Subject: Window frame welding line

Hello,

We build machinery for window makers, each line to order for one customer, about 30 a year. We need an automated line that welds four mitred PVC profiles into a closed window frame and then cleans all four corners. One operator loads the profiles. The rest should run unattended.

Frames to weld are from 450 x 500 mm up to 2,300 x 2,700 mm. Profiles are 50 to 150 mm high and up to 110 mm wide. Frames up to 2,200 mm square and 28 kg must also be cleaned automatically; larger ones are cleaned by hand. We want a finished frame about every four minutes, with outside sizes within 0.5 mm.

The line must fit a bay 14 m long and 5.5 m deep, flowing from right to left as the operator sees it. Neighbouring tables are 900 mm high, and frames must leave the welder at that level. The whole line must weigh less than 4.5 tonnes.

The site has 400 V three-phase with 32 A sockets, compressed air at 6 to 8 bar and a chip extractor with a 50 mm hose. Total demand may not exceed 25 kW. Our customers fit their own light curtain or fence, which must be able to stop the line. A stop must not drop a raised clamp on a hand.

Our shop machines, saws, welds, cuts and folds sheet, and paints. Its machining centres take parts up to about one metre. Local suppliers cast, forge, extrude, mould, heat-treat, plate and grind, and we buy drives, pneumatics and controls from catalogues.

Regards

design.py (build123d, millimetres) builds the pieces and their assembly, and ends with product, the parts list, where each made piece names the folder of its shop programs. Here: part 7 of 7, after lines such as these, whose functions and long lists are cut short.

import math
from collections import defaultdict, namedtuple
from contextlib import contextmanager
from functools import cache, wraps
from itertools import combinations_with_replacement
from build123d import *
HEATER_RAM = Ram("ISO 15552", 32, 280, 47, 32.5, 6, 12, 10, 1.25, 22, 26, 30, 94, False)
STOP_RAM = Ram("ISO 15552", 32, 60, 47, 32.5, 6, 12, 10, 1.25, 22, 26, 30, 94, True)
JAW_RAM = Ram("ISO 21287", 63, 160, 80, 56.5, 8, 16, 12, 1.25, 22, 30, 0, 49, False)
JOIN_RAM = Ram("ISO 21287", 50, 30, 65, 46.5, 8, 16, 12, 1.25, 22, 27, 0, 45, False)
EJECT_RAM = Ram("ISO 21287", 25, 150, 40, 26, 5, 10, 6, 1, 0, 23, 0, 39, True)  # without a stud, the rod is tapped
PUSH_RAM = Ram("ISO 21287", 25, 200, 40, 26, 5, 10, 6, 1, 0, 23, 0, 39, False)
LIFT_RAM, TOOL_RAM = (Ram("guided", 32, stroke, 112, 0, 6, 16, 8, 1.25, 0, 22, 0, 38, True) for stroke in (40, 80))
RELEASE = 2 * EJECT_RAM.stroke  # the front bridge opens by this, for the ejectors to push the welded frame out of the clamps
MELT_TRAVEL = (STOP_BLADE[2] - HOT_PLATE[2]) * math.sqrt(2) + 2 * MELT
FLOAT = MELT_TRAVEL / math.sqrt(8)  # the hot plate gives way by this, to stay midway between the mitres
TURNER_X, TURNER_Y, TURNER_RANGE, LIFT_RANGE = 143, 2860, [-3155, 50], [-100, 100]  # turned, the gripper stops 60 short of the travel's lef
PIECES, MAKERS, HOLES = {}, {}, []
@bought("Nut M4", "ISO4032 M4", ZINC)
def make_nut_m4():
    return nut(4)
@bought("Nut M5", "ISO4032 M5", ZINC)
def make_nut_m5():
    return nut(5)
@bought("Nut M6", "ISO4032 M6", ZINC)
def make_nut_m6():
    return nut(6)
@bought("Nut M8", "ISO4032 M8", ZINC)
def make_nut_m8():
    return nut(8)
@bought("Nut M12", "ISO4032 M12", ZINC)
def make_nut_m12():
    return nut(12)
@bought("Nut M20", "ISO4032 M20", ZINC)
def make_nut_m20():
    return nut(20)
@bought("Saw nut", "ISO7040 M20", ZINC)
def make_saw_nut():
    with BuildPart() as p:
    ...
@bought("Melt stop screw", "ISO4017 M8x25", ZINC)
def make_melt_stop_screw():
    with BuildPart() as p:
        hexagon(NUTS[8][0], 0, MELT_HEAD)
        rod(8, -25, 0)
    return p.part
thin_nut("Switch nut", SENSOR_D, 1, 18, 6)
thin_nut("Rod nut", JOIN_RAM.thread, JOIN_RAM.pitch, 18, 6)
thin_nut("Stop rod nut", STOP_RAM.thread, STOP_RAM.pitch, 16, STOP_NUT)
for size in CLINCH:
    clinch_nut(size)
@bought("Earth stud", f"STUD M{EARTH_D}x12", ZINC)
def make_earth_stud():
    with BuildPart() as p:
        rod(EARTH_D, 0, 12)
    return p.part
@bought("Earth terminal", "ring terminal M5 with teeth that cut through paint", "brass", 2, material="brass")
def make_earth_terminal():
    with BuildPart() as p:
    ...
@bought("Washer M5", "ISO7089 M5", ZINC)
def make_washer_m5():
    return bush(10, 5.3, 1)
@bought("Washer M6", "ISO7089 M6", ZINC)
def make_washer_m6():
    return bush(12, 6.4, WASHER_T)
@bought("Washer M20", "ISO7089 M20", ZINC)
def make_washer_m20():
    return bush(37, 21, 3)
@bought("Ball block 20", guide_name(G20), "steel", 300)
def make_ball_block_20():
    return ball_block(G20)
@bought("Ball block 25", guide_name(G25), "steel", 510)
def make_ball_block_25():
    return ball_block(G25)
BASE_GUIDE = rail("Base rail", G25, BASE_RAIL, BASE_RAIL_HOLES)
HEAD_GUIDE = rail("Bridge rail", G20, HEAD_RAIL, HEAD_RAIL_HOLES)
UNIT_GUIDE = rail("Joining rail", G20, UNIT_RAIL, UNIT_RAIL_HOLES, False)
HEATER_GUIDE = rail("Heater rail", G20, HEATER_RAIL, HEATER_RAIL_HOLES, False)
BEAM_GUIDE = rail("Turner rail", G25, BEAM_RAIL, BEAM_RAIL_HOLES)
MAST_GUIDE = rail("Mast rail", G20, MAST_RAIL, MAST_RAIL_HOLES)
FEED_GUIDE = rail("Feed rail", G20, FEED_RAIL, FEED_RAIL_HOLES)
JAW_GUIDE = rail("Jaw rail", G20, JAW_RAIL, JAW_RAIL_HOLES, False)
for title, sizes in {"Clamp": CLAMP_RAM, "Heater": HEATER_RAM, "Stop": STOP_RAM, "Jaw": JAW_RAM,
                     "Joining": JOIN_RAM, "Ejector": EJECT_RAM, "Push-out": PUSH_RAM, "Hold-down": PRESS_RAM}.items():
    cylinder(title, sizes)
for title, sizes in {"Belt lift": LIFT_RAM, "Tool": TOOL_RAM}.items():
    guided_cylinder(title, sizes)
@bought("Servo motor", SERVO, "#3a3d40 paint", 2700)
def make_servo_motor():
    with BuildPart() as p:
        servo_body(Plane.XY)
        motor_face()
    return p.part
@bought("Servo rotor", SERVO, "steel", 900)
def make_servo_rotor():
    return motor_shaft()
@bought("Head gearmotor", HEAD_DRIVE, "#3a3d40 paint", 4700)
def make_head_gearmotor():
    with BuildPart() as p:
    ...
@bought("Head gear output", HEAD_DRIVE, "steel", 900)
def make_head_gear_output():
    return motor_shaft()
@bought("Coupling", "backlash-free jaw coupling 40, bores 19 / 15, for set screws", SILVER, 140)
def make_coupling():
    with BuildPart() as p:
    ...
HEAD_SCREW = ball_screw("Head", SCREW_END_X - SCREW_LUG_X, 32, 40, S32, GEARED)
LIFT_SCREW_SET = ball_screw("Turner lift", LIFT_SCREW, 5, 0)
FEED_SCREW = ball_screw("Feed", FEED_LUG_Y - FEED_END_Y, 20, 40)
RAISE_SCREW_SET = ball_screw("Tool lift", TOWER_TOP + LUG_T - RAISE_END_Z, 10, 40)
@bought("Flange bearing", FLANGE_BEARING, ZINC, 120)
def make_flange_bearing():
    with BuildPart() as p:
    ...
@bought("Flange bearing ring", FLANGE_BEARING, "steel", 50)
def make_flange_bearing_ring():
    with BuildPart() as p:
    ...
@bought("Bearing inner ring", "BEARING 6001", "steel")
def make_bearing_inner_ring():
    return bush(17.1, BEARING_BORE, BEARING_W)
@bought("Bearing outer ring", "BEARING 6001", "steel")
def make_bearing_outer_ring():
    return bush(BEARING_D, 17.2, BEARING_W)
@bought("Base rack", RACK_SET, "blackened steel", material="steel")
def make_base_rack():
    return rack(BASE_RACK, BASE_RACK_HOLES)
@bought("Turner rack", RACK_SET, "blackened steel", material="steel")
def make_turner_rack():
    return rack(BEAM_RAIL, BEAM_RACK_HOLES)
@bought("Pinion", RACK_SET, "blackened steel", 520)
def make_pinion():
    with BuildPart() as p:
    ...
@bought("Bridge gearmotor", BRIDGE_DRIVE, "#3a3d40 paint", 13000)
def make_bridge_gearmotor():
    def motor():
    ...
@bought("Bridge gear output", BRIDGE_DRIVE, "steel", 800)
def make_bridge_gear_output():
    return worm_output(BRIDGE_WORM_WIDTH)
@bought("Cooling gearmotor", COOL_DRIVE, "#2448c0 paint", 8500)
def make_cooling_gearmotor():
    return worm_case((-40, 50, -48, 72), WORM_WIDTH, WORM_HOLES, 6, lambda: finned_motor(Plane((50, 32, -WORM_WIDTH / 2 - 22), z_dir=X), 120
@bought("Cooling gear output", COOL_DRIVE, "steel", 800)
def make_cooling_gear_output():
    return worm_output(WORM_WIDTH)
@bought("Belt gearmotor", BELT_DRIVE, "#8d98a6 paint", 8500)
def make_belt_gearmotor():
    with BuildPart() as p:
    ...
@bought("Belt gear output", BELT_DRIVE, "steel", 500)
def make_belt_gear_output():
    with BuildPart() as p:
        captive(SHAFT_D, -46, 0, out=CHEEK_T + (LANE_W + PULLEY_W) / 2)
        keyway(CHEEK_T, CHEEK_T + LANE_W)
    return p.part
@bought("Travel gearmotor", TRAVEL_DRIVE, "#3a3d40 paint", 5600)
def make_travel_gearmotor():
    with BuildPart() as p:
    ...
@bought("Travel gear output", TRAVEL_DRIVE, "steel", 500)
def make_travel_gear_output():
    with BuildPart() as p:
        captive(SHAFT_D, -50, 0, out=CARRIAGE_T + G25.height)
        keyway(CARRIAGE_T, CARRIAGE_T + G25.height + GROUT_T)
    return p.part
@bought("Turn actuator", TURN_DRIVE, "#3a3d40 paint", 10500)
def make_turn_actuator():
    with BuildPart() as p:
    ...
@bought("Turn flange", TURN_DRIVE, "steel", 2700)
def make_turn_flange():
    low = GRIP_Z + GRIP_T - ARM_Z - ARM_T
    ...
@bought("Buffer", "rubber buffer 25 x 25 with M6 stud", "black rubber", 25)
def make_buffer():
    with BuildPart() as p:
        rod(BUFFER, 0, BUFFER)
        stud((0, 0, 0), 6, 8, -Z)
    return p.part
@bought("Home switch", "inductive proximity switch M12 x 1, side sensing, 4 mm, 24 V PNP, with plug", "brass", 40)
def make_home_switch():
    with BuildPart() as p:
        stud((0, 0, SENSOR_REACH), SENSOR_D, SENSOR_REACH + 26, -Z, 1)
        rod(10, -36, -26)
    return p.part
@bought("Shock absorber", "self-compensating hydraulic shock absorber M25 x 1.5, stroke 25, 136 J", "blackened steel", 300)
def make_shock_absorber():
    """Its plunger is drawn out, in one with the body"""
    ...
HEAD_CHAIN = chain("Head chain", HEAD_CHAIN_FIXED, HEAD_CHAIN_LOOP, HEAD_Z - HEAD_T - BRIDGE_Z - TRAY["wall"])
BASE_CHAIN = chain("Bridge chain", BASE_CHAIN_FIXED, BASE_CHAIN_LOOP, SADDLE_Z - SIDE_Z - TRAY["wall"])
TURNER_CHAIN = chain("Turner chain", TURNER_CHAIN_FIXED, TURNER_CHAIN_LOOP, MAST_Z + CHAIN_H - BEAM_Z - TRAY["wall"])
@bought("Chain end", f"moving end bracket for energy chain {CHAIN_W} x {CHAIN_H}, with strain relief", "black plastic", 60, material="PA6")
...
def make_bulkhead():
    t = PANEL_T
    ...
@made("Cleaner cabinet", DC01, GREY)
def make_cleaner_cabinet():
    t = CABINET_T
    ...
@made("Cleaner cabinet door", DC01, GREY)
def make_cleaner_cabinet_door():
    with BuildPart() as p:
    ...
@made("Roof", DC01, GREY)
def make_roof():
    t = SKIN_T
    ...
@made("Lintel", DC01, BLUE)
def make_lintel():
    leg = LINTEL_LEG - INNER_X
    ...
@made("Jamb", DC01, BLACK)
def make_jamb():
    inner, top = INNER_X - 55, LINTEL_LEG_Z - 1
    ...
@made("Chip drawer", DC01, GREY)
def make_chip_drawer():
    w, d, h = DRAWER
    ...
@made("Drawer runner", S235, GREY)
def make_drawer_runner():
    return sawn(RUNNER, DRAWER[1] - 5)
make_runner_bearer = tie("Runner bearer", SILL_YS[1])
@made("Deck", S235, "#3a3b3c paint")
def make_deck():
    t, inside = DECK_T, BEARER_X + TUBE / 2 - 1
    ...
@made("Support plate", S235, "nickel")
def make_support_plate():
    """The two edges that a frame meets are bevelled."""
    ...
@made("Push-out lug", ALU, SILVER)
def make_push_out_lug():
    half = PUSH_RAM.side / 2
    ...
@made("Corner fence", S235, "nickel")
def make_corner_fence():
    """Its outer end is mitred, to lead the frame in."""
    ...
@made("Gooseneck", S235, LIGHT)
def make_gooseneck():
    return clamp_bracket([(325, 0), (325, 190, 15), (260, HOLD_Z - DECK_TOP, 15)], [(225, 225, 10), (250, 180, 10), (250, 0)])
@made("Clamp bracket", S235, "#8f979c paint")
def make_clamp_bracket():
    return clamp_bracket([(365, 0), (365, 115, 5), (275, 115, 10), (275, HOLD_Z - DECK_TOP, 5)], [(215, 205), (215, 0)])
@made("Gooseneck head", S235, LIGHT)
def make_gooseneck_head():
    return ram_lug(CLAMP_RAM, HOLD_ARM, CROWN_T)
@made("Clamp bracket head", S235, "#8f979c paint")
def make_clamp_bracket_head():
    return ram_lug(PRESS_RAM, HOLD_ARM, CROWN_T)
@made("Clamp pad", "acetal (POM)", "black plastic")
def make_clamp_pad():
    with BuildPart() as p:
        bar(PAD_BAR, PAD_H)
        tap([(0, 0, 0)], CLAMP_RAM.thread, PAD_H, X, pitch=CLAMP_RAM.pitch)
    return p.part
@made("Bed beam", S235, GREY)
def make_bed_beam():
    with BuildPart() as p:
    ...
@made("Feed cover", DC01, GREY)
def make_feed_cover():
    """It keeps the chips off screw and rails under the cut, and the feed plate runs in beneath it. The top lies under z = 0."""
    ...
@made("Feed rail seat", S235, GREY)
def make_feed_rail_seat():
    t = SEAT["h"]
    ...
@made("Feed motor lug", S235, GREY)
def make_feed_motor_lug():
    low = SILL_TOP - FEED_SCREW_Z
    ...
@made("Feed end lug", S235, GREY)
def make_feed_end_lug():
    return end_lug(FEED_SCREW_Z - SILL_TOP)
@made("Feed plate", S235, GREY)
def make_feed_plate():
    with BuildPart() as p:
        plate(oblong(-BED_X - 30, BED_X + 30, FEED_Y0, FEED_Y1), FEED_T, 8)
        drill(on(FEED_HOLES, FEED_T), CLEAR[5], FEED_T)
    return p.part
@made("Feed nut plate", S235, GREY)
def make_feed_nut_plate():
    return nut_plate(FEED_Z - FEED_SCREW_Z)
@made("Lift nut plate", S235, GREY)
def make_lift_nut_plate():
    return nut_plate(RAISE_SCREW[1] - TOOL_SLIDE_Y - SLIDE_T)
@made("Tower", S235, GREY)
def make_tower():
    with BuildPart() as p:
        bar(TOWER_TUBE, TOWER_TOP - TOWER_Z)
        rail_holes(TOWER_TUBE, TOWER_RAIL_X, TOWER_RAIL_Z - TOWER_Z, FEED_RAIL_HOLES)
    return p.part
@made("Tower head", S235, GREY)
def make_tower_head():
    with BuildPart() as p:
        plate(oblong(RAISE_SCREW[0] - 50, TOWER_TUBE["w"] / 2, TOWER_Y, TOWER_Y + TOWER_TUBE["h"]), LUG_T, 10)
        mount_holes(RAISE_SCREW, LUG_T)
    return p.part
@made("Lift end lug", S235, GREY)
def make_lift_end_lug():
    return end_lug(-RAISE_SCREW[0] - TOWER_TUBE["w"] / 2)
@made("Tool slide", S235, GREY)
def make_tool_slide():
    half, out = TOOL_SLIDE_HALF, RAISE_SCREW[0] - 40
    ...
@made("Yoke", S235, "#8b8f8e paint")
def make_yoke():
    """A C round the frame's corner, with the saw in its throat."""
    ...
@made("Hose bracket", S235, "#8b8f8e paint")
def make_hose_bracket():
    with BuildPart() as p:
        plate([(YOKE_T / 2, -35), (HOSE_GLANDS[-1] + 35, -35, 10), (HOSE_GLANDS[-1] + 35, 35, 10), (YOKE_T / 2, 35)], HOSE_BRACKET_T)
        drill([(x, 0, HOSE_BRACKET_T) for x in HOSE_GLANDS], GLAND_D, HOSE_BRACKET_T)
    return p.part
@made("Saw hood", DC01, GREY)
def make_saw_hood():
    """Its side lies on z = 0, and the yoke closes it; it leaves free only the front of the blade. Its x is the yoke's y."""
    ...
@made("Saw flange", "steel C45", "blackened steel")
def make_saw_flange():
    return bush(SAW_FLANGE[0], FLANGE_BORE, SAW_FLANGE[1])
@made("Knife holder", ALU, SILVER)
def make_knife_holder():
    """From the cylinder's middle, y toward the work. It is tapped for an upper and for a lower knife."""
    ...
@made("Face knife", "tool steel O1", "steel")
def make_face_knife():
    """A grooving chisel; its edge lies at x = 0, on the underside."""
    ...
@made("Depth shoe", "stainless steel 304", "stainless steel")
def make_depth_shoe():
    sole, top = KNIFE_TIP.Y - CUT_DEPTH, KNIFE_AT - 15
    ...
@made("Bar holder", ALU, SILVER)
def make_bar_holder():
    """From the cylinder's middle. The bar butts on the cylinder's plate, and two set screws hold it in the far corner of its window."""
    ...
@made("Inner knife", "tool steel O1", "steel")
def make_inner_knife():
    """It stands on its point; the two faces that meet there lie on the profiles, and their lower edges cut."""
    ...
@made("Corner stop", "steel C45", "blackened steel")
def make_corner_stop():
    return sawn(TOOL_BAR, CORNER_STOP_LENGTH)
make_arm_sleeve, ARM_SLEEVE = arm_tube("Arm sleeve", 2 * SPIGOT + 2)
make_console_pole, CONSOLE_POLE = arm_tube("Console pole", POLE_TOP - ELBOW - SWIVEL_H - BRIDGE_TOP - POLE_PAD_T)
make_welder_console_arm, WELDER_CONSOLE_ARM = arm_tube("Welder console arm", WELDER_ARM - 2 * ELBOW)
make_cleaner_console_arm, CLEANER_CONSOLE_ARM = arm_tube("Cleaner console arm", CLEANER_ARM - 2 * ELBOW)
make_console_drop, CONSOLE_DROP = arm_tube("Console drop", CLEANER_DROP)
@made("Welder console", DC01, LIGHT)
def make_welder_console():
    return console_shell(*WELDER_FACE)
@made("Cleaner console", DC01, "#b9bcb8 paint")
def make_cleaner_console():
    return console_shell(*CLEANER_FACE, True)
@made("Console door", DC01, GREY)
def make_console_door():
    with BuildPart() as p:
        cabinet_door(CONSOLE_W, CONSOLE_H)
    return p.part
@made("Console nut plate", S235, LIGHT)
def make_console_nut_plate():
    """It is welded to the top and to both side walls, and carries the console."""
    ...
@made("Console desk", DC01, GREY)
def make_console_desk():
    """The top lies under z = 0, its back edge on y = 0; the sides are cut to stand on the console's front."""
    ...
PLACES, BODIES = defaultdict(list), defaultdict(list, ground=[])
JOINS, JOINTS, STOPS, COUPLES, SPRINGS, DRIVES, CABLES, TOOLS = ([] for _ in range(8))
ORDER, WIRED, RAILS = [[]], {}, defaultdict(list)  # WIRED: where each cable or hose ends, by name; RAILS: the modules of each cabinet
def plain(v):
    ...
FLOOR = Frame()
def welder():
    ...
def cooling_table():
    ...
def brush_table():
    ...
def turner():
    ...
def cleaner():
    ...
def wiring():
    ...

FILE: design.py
def show():
    """One cycle of each station: size, clamp, melt, join and eject; fetch, turn and present a frame; saw and shave its corner."""
    heads = [f"{row_name} {side}" for row_name in ("rear", "front") for side in ("left", "right")]

    def each(**moves):
        return {f"{head} {joint.replace('_', ' ')}": to for head in heads for joint, to in moves.items()}

    def size(x, y):
        return {"bridge": y, "rear left head": x, "front left head": x}

    def spin(turns):
        return {"saw": 360 * turns, "upper groove spindle": 720 * turns, "lower groove spindle": 720 * turns}

    def belts(lift, turns):
        return {f"{row_name} {joint}": to for row_name in ("rear", "front") for joint, to in (("belt lift", lift), ("belt", 360 * turns))}

    def knives(face, inner):
        return {"upper face knife": face * TOOL_RAM.stroke, "upper inner knife": inner * TOOL_RAM.stroke}

    holds = ("left hold-down", "right hold-down")
    steps = [(1.2, {**size(1000, 1300), **each(stop=STOP_RAM.stroke), "turner lift": LIFT_RANGE[0] + 20, "jaw": JAW_RAM.stroke, "cooling belts": 720}),
             (1.2, {**each(stop=0, long_clamp=130, side_clamp=130), "turner": -2600, "turn": -90}),
             (0.6, {**each(heater=HEATER_RAM.stroke), **dict.fromkeys(holds, 125), "cleaner feed": -110, "cleaner lift": 90, "lower corner stop": TOOL_RAM.stroke, **spin(1)}),
             (0.5, {**each(joining=round(MELT_TRAVEL, 2), float=round(FLOAT, 2)), "cleaner lift": -140, "lower corner stop": 0, **spin(2)}),
             (0.3, {**each(joining=0, float=0), **knives(0, 1), **spin(3)}),
             (0.4, {**each(heater=0), **knives(1, 0), "cleaner feed": -60, "cleaner lift": -105, **spin(4)}),
             (0.5, {**each(joining=JOIN_RAM.stroke), "cleaner feed": 200, **spin(5)}),
             (0.6, {**each(long_clamp=0, side_clamp=0), **dict.fromkeys(holds, 0), **knives(0, 0), "cleaner lift": 0, "jaw": 0}),
             (0.8, {**each(joining=0, ejector=EJECT_RAM.stroke), "bridge": 1300 - RELEASE, "turner lift": 0, "push-out": PUSH_RAM.stroke}),
             (1.2, {**belts(LIFT_RAM.stroke, 2), "turner": -600, "turn": 0, "push-out": 0, "cooling belts": 1440})]
    return [{"move": move, "seconds": seconds} for seconds, move in steps]

def copies(name):
    return [place * MAKERS[name]() for place in PLACES[name]]


def listed(name):
    """A piece's entry; a bought one names its threads."""
    threads = [{"male": hole.male, "d": hole.d, "pitch": hole.pitch, "from": plain(hole.at), "to": plain(hole.at + hole.way * hole.depth)}
               for hole in MAKERS[name]().bores if hole.pitch]
    return {**PIECES[name], **({"threads": threads} if threads and "bought" in PIECES[name] else {})}


if __name__ == "__main__":
    welder()
    cleaner()
    cooling_table()
    brush_table()
    turner()
    wiring()
    assembly = Compound(children=[
        *copies("Cross beam"),  # Cross beam
        *copies("Base cap"),  # Base cap
        *copies("Splayed leg"),  # Splayed leg
        *copies("Foot plate"),  # Foot plate
        *copies("Rear cross beam"),  # Rear cross beam
        *copies("Right side beam"),  # Right side beam
        *copies("Base rail seat"),  # Base rail seat
        *copies("Buffer lug"),  # Buffer lug
        *copies("Tray arm"),  # Tray arm
        *copies("Left side beam"),  # Left side beam
        *copies("Base chain tray"),  # Base chain tray
        *copies("Drive box pad"),  # Drive box pad
        *copies("Drive box"),  # Drive box
        *copies("Drive box keeper"),  # Drive box keeper
        *copies("Drive box door"),  # Drive box door
        *copies("Lock cam"),  # Lock cam
        *copies("Bridge spacer"),  # Bridge spacer
        *copies("Rear bridge"),  # Rear bridge
        *copies("Bridge cap"),  # Bridge cap
        *copies("Bridge rail seat"),  # Bridge rail seat
        *copies("Screw lug"),  # Screw lug
        *copies("Screw end lug"),  # Screw end lug
        *copies("Head buffer lug"),  # Head buffer lug
        *copies("Belt lift arm"),  # Belt lift arm
        *copies("Bridge foot"),  # Bridge foot
        *copies("Pole pad"),  # Pole pad
        *copies("Air plate"),  # Air plate
        *copies("Head chain tray"),  # Head chain tray
        *copies("Head spacer"),  # Head spacer
        *copies("Head plate"),  # Head plate
        *copies("Joining lug"),  # Joining lug
        *copies("Heater lug"),  # Heater lug
        *copies("Ejector lug"),  # Ejector lug
        *copies("Cabinet post"),  # Cabinet post
        *copies("Post bar"),  # Post bar
        *copies("Mitre stop"),  # Mitre stop
        *copies("Bearing plate"),  # Bearing plate
        *copies("Bead blade"),  # Bead blade
        *copies("Profile fence"),  # Profile fence
        *copies("Black clamp column"),  # Black clamp column
        *copies("Guide rod"),  # Guide rod
        *copies("Clamp block"),  # Clamp block
        *copies("Pressure plate"),  # Pressure plate
        *copies("Clamp crown"),  # Clamp crown
        *copies("Heater carrier"),  # Heater carrier
        *copies("Carrier tab"),  # Carrier tab
        *copies("Float leaf"),  # Float leaf
        *copies("Unit spacer"),  # Unit spacer
        *copies("Clamp column"),  # Clamp column
        *copies("Ejector finger"),  # Ejector finger
        *copies("Heater guard"),  # Heater guard
        *copies("Main cabinet"),  # Main cabinet
        *copies("Cabinet keeper"),  # Cabinet keeper
        *copies("Panel spacer"),  # Panel spacer
        *copies("Mounting panel"),  # Mounting panel
        *copies("Interlock board"),  # Interlock board
        *copies("Main cabinet door"),  # Main cabinet door
        *copies("Head nut plate"),  # Head nut plate
        *copies("Mirrored heater guard"),  # Mirrored heater guard
        *copies("Head cabinet"),  # Head cabinet
        *copies("Cabinet door"),  # Cabinet door
        *copies("Belt shoe"),  # Belt shoe
        *copies("Outfeed beam"),  # Outfeed beam
        *copies("Guard cheek"),  # Guard cheek
        *copies("Idler pulley"),  # Idler pulley
        *copies("Idler axle"),  # Idler axle
        *copies("Motor cheek"),  # Motor cheek
        *copies("Drive pulley"),  # Drive pulley
        *copies("Front bridge"),  # Front bridge
        *copies("Chain saddle"),  # Chain saddle
        *copies("Saddle"),  # Saddle
        *copies("Shaft hanger"),  # Shaft hanger
        *copies("Gearmotor hanger"),  # Gearmotor hanger
        *copies("Console pole"),  # Console pole
        *copies("Welder console arm"),  # Welder console arm
        *copies("Arm sleeve"),  # Arm sleeve
        *copies("Welder console"),  # Welder console
        *copies("Console desk"),  # Console desk
        *copies("Console nut plate"),  # Console nut plate
        *copies("Console keeper"),  # Console keeper
        *copies("Console door"),  # Console door
        *copies("Cross sill"),  # Cross sill
        *copies("Side sill"),  # Side sill
        *copies("Housing post"),  # Housing post
        *copies("Roof rail"),  # Roof rail
        *copies("Deck bearer"),  # Deck bearer
        *copies("Runner bearer"),  # Runner bearer
        *copies("Drawer runner"),  # Drawer runner
        *copies("Roof tie"),  # Roof tie
        *copies("Bed beam"),  # Bed beam
        *copies("Feed rail seat"),  # Feed rail seat
        *copies("Feed motor lug"),  # Feed motor lug
        *copies("Feed end lug"),  # Feed end lug
        *copies("Feed plate"),  # Feed plate
        *copies("Feed nut plate"),  # Feed nut plate
        *copies("Tower"),  # Tower
        *copies("Tower head"),  # Tower head
        *copies("Lift end lug"),  # Lift end lug
        *copies("Tool slide"),  # Tool slide
        *copies("Lift nut plate"),  # Lift nut plate
        *copies("Yoke"),  # Yoke
        *copies("Saw flange"),  # Saw flange
        *copies("Knife holder"),  # Knife holder
        *copies("Face knife"),  # Face knife
        *copies("Inner knife"),  # Inner knife
        *copies("Corner stop"),  # Corner stop
        *copies("Deck"),  # Deck
        *copies("Support plate"),  # Support plate
        *copies("Corner fence"),  # Corner fence
        *copies("Gooseneck"),  # Gooseneck
        *copies("Gooseneck head"),  # Gooseneck head
        *copies("Clamp pad"),  # Clamp pad
        *copies("Clamp bracket"),  # Clamp bracket
        *copies("Clamp bracket head"),  # Clamp bracket head
        *copies("Bulkhead"),  # Bulkhead
        *copies("Left skin"),  # Left skin
        *copies("Window pane"),  # Window pane
        *copies("Right skin"),  # Right skin
        *copies("Rear skin"),  # Rear skin
        *copies("Front skin"),  # Front skin
        *copies("Lintel"),  # Lintel
        *copies("Jamb"),  # Jamb
        *copies("Chip drawer"),  # Chip drawer
        *copies("Roof"),  # Roof
        *copies("Cleaner console arm"),  # Cleaner console arm
        *copies("Console drop"),  # Console drop
        *copies("Cleaner console"),  # Cleaner console
        *copies("Stand rail"),  # Stand rail
        *copies("Stand tie"),  # Stand tie
        *copies("Stand leg"),  # Stand leg
        *copies("Stand side stretcher"),  # Stand side stretcher
        *copies("Stand stretcher"),  # Stand stretcher
        *copies("Fence post"),  # Fence post
        *copies("Torque plate"),  # Torque plate
        *copies("Lane spacer"),  # Lane spacer
        *copies("Cooling beam"),  # Cooling beam
        *copies("Idler cheek"),  # Idler cheek
        *copies("Shaft cheek"),  # Shaft cheek
        *copies("Cooling fence"),  # Cooling fence
        *copies("Table front"),  # Table front
        *copies("Bolted table bar"),  # Bolted table bar
        *copies("Table bar"),  # Table bar
        *copies("Table slat"),  # Table slat
        *copies("Narrow table bar"),  # Narrow table bar
        *copies("Short table slat"),  # Short table slat
        *copies("Bolted table leg"),  # Bolted table leg
        *copies("Table leg"),  # Table leg
        *copies("Front side stretcher"),  # Front side stretcher
        *copies("Right rear stretcher"),  # Right rear stretcher
        *copies("Right table stretcher"),  # Right table stretcher
        *copies("Short table bar"),  # Short table bar
        *copies("Slant table bar"),  # Slant table bar
        *copies("Long mitred slat"),  # Long mitred slat
        *copies("Middle mitred slat"),  # Middle mitred slat
        *copies("Short mitred slat"),  # Short mitred slat
        *copies("Left rear stretcher"),  # Left rear stretcher
        *copies("Left table stretcher"),  # Left table stretcher
        *copies("Stretcher tab"),  # Stretcher tab
        *copies("Turner beam"),  # Turner beam
        *copies("Beam cap"),  # Beam cap
        *copies("Turner rail seat"),  # Turner rail seat
        *copies("Turner rack seat"),  # Turner rack seat
        *copies("Pedestal"),  # Pedestal
        *copies("Skid"),  # Skid
        *copies("Pedestal brace"),  # Pedestal brace
        *copies("Skid cap"),  # Skid cap
        *copies("Turner chain tray"),  # Turner chain tray
        *copies("Carriage plate"),  # Carriage plate
        *copies("Mast"),  # Mast
        *copies("Mast head"),  # Mast head
        *copies("Lift slide"),  # Lift slide
        *copies("Turner arm"),  # Turner arm
        *copies("Arm rib"),  # Arm rib
        *copies("Gripper plate"),  # Gripper plate
        *copies("Gripper pin"),  # Gripper pin
        *copies("Jaw lug"),  # Jaw lug
        *copies("Gripper jaw"),  # Gripper jaw
        *copies("Arm hood"),  # Arm hood
        *copies("Hood end"),  # Hood end
        *copies("Mast cover"),  # Mast cover
        *copies("Mast cover side"),  # Mast cover side
        *copies("Absorber lug"),  # Absorber lug
        *copies("Sliding bearing plate"),  # Sliding bearing plate
        *copies("Belt fork"),  # Belt fork
        *copies("Saddle rib"),  # Saddle rib
        *copies("Striker"),  # Striker
        *copies("Feed cover"),  # Feed cover
        *copies("Hose bracket"),  # Hose bracket
        *copies("Saw hood"),  # Saw hood
        *copies("Dust spigot"),  # Dust spigot
        *copies("Depth shoe"),  # Depth shoe
        *copies("Bar holder"),  # Bar holder
        *copies("Push-out lug"),  # Push-out lug
        *copies("Cleaner cabinet"),  # Cleaner cabinet
        *copies("Cleaner cabinet door"),  # Cleaner cabinet door
        *copies("Side door"),  # Side door
        *copies("Twin absorber lug"),  # Twin absorber lug
        *copies("Jaw slide"),  # Jaw slide
        *copies("Jaw post"),  # Jaw post
        *copies("Machine foot"),  # Machine foot
        *copies("Nut M20"),  # Nut M20
        *copies("Base rail"),  # Base rail
        *copies("Ball block 25"),  # Ball block 25
        *copies("Buffer"),  # Buffer
        *copies("Home switch"),  # Home switch
        *copies("Switch nut"),  # Switch nut
        *copies("Bridge chain"),  # Bridge chain
        *copies("Cable gland"),  # Cable gland
        *copies("Lock nut M40"),  # Lock nut M40
        *copies("Earth stud"),  # Earth stud
        *copies("Earth terminal"),  # Earth terminal
        *copies("Nut M5"),  # Nut M5
        *copies("Clinch nut M4"),  # Clinch nut M4
        *copies("DIN rail"),  # DIN rail
        *copies("Servo drive"),  # Servo drive
        *copies("Bridge servo drive"),  # Bridge servo drive
        *copies("Inverter"),  # Inverter
        *copies("Door lock"),  # Door lock
        *copies("Lock spindle"),  # Lock spindle
        *copies("Lock nut M22"),  # Lock nut M22
        *copies("Washer M5"),  # Washer M5
        *copies("Hinge leaf"),  # Hinge leaf
        *copies("Door leaf"),  # Door leaf
        *copies("Air service unit"),  # Air service unit
        *copies("Head chain"),  # Head chain
        *copies("Bridge rail"),  # Bridge rail
        *copies("Ball block 20"),  # Ball block 20
        *copies("Stop cylinder"),  # Stop cylinder
        *copies("Stop rod"),  # Stop rod
        *copies("Heater rail"),  # Heater rail
        *copies("Joining rail"),  # Joining rail
        *copies("Joining cylinder"),  # Joining cylinder
        *copies("Joining rod"),  # Joining rod
        *copies("Rod nut"),  # Rod nut
        *copies("Clamp bush"),  # Clamp bush
        *copies("Clamp cylinder"),  # Clamp cylinder
        *copies("Clamp rod"),  # Clamp rod
        *copies("Heater cylinder"),  # Heater cylinder
        *copies("Heater rod"),  # Heater rod
        *copies("Hot plate"),  # Hot plate
        *copies("Ejector cylinder"),  # Ejector cylinder
        *copies("Ejector rod"),  # Ejector rod
        *copies("Clinch nut M5"),  # Clinch nut M5
        *copies("Valve island"),  # Valve island
        *copies("Terminal block"),  # Terminal block
        *copies("Solid-state relay"),  # Solid-state relay
        *copies("Temperature controller"),  # Temperature controller
        *copies("IO module"),  # IO module
        *copies("PLC"),  # PLC
        *copies("Safety relay"),  # Safety relay
        *copies("Contactor"),  # Contactor
        *copies("Power supply"),  # Power supply
        *copies("Board spacer"),  # Board spacer
        *copies("Main switch"),  # Main switch
        *copies("Signal lamp"),  # Signal lamp
        *copies("Chain end"),  # Chain end
        *copies("Head screw"),  # Head screw
        *copies("Head nut"),  # Head nut
        *copies("Head mount"),  # Head mount
        *copies("Coupling"),  # Coupling
        *copies("Head gearmotor"),  # Head gearmotor
        *copies("Head gear output"),  # Head gear output
        *copies("Flange bearing"),  # Flange bearing
        *copies("Flange bearing ring"),  # Flange bearing ring
        *copies("Belt lift cylinder"),  # Belt lift cylinder
        *copies("Belt lift rod"),  # Belt lift rod
        *copies("Bearing inner ring"),  # Bearing inner ring
        *copies("Bearing outer ring"),  # Bearing outer ring
        *copies("Belt gearmotor"),  # Belt gearmotor
        *copies("Belt gear output"),  # Belt gear output
        *copies("Key"),  # Key
        *copies("Outfeed belt"),  # Outfeed belt
        *copies("Bridge gearmotor"),  # Bridge gearmotor
        *copies("Bridge gear output"),  # Bridge gear output
        *copies("Cross shaft"),  # Cross shaft
        *copies("Pinion"),  # Pinion
        *copies("Base rack"),  # Base rack
        *copies("Swivel base"),  # Swivel base
        *copies("Swivel neck"),  # Swivel neck
        *copies("Elbow"),  # Elbow
        *copies("Cable bushing"),  # Cable bushing
        *copies("Welder panel PC"),  # Welder panel PC
        *copies("Welder screen"),  # Welder screen
        *copies("Green button"),  # Green button
        *copies("Yellow button"),  # Yellow button
        *copies("Blue button"),  # Blue button
        *copies("Orange button"),  # Orange button
        *copies("Stop button"),  # Stop button
        *copies("Keyboard"),  # Keyboard
        *copies("Mouse"),  # Mouse
        *copies("Feed rail"),  # Feed rail
        *copies("Feed screw"),  # Feed screw
        *copies("Feed nut"),  # Feed nut
        *copies("Feed mount"),  # Feed mount
        *copies("Servo motor"),  # Servo motor
        *copies("Servo rotor"),  # Servo rotor
        *copies("Tool lift screw"),  # Tool lift screw
        *copies("Tool lift nut"),  # Tool lift nut
        *copies("Tool lift mount"),  # Tool lift mount
        *copies("Saw motor"),  # Saw motor
        *copies("Saw arbor"),  # Saw arbor
        *copies("Saw blade"),  # Saw blade
        *copies("Washer M20"),  # Washer M20
        *copies("Saw nut"),  # Saw nut
        *copies("Groove spindle"),  # Groove spindle
        *copies("Groove rotor"),  # Groove rotor
        *copies("Tool cylinder"),  # Tool cylinder
        *copies("Tool rod"),  # Tool rod
        *copies("Hold-down cylinder"),  # Hold-down cylinder
        *copies("Hold-down rod"),  # Hold-down rod
        *copies("Nut M4"),  # Nut M4
        *copies("Elbow swivel base"),  # Elbow swivel base
        *copies("Elbow swivel neck"),  # Elbow swivel neck
        *copies("Cleaner panel PC"),  # Cleaner panel PC
        *copies("Cleaner screen"),  # Cleaner screen
        *copies("Tube plug"),  # Tube plug
        *copies("Leg insert"),  # Leg insert
        *copies("Stand foot"),  # Stand foot
        *copies("Nut M12"),  # Nut M12
        *copies("Cooling gearmotor"),  # Cooling gearmotor
        *copies("Cooling gear output"),  # Cooling gear output
        *copies("Lane shaft"),  # Lane shaft
        *copies("Cooling belt"),  # Cooling belt
        *copies("Photocell"),  # Photocell
        *copies("Table foot"),  # Table foot
        *copies("Brush strip 1035"),  # Brush strip 1035
        *copies("Brush strip 835"),  # Brush strip 835
        *copies("Brush strip 496"),  # Brush strip 496
        *copies("Brush strip 311"),  # Brush strip 311
        *copies("Brush strip 126"),  # Brush strip 126
        *copies("Nut M8"),  # Nut M8
        *copies("Turner rail"),  # Turner rail
        *copies("Turner rack"),  # Turner rack
        *copies("Turner chain"),  # Turner chain
        *copies("Travel gearmotor"),  # Travel gearmotor
        *copies("Travel gear output"),  # Travel gear output
        *copies("Mast rail"),  # Mast rail
        *copies("Turner lift screw"),  # Turner lift screw
        *copies("Turner lift nut"),  # Turner lift nut
        *copies("Turner lift mount"),  # Turner lift mount
        *copies("Turn actuator"),  # Turn actuator
        *copies("Turn flange"),  # Turn flange
        *copies("Jaw cylinder"),  # Jaw cylinder
        *copies("Jaw rod"),  # Jaw rod
        *copies("Mains plug"),  # Mains plug
        *copies("Base rail grout"),  # Base rail grout
        *copies("Shock absorber"),  # Shock absorber
        *copies("Lock nut M25"),  # Lock nut M25
        *copies("Filter fan"),  # Filter fan
        *copies("Belt inverter"),  # Belt inverter
        *copies("Dump valve"),  # Dump valve
        *copies("Bridge rail grout"),  # Bridge rail grout
        *copies("Stop rod nut"),  # Stop rod nut
        *copies("Melt stop screw"),  # Melt stop screw
        *copies("Cut-out contactor"),  # Cut-out contactor
        *copies("Antenna"),  # Antenna
        *copies("Long key"),  # Long key
        *copies("Feed rail grout"),  # Feed rail grout
        *copies("Push-out cylinder"),  # Push-out cylinder
        *copies("Push-out rod"),  # Push-out rod
        *copies("Guard switch"),  # Guard switch
        *copies("Vent hood"),  # Vent hood
        *copies("Nut M6"),  # Nut M6
        *copies("Turner rail grout"),  # Turner rail grout
        *copies("Mast rail grout"),  # Mast rail grout
        *copies("Jaw rail"),  # Jaw rail
        *copies("Dowel"),  # Dowel
        *copies("Washer M6"),  # Washer M6
        *copies("Cap screw M6x20"),  # Cap screw M6x20
        *copies("Sunk screw M5x12"),  # Sunk screw M5x12
        *copies("Cap screw M6x16"),  # Cap screw M6x16
        *copies("Button screw M5x10"),  # Button screw M5x10
        *copies("Button screw M4x8"),  # Button screw M4x8
        *copies("Cap screw M10x65"),  # Cap screw M10x65
        *copies("Cap screw M5x16"),  # Cap screw M5x16
        *copies("Cap screw M8x60"),  # Cap screw M8x60
        *copies("Cap screw M6x30"),  # Cap screw M6x30
        *copies("Cap screw M8x20"),  # Cap screw M8x20
        *copies("Sunk screw M6x20"),  # Sunk screw M6x20
        *copies("Cap screw M6x45"),  # Cap screw M6x45
        *copies("Cap screw M8x30"),  # Cap screw M8x30
        *copies("Cap screw M5x20"),  # Cap screw M5x20
        *copies("Cap screw M6x25"),  # Cap screw M6x25
        *copies("Cap screw M5x55"),  # Cap screw M5x55
        *copies("Button screw M5x8"),  # Button screw M5x8
        *copies("Cap screw M3x16"),  # Cap screw M3x16
        *copies("Cap screw M5x25"),  # Cap screw M5x25
        *copies("Set screw M6x10"),  # Set screw M6x10
        *copies("Cap screw M8x16"),  # Cap screw M8x16
        *copies("Set screw M5x5"),  # Set screw M5x5
        *copies("Button screw M5x50"),  # Button screw M5x50
        *copies("Button screw M6x16"),  # Button screw M6x16
        *copies("Set screw M5x20"),  # Set screw M5x20
        *copies("Cap screw M6x35"),  # Cap screw M6x35
        *copies("Set screw M5x10"),  # Set screw M5x10
        *copies("Cap screw M6x22"),  # Cap screw M6x22
        *copies("Button screw M4x12"),  # Button screw M4x12
        *copies("Cap screw M6x80"),  # Cap screw M6x80
        *copies("Sunk screw M8x30"),  # Sunk screw M8x30
        *copies("Cap screw M5x35"),  # Cap screw M5x35
    ])

    product = {
        "name": "PVC window welding and corner cleaning line",
        "yearly": 30,
        "pieces": {name: listed(name) for name in PLACES},
        "bodies": dict(BODIES),
        # Piston rods, set screws and the screws on moving parts go in with medium thread locker.
        "joins": JOINS,
        "joints": JOINTS,
        "stops": STOPS,
        "couples": COUPLES,
        "springs": SPRINGS,
        "drives": DRIVES,
        "tools": TOOLS,
        # Supply: 3 x 400 V + N + PE, 25 kW in all; the welder and the cleaner each have a 32 A plug, a main switch, a breaker and a contactor.
        # 24 V, 20 A from each station's power supply feeds the PLC, panel PC, I/O modules, valves, brakes, sensors, buttons and lamp.
        # Air: 6 bar from the service unit, through the dump valve, to six valve islands; two hoses go to each cylinder, whose reed switches report to the I/O module.
        # Two heads (750 W, 5 A, 15 A peak) and bridge (2 kW, 6 A, 12 A peak, set to 9 A): three servo drives in the drive box, one hybrid cable each for motor, brake and encoder.
        # Outfeed belts (2 x 0.25 kW) and cooling belts (0.37 kW): two inverters in the drive box. It and the cleaner's cabinet each have a 24 V filter fan.
        # Hot plates: 230 V, 6.5 A each, through the head's cut-out contactor and then its solid-state relay; thermocouple and cut-out are in the same cable.
        # The plate's thermal cut-out feeds that contactor's coil (24 V, 85 mA, from the interlock board), so it breaks both poles even if the relay has failed shorted;
        # the board also passes the temperature controller's demand on to the relay only while the cut-out is closed.
        # Cleaner feed and lift, turner travel, lift and turn: five servo drives in the cleaner's cabinet; saw and two spindles: three inverters there.
        # The saw's brake is in its motor cable and closes without power: 800 J in 1.2 s.
        # Home switches go to their drive's input; one cable with supply, field bus and stop loop links the cabinets.
        # Each stop button, and the side door's guard switch, has its own two-channel cable to its station's safety relay; the two relays are in one loop.
        # At once they drop the heaters' contactor and the dump valve, which vents all cylinders but for the clamps' lifting side, and tell the drives to stop;
        # 0.5 s later their delayed contacts take the torque off all drives and close the brakes (stop category 1).
        # They also take the site's light curtain or fence, which is no part of the line.
        # Earth: the rails' terminals bond panels and frames; shells, doors and the skins over the electrics have studs; motors and hot plates have it in their cables.
        # The wires between two modules of a cabinet are drawn as one, and those of the reed switches left out
        "cables": CABLES,
        "order": ORDER[0],
        "show": show(),
        "spec": {"grams": 4000000, "volts": 400, "watts": 25000,
                 "hot": {f"{name}-{k}": heat for name, heat in (("Hot plate", 245), ("Heater rail", 45), ("Heater cylinder", 35)) for k in range(1, 5)}},
    }
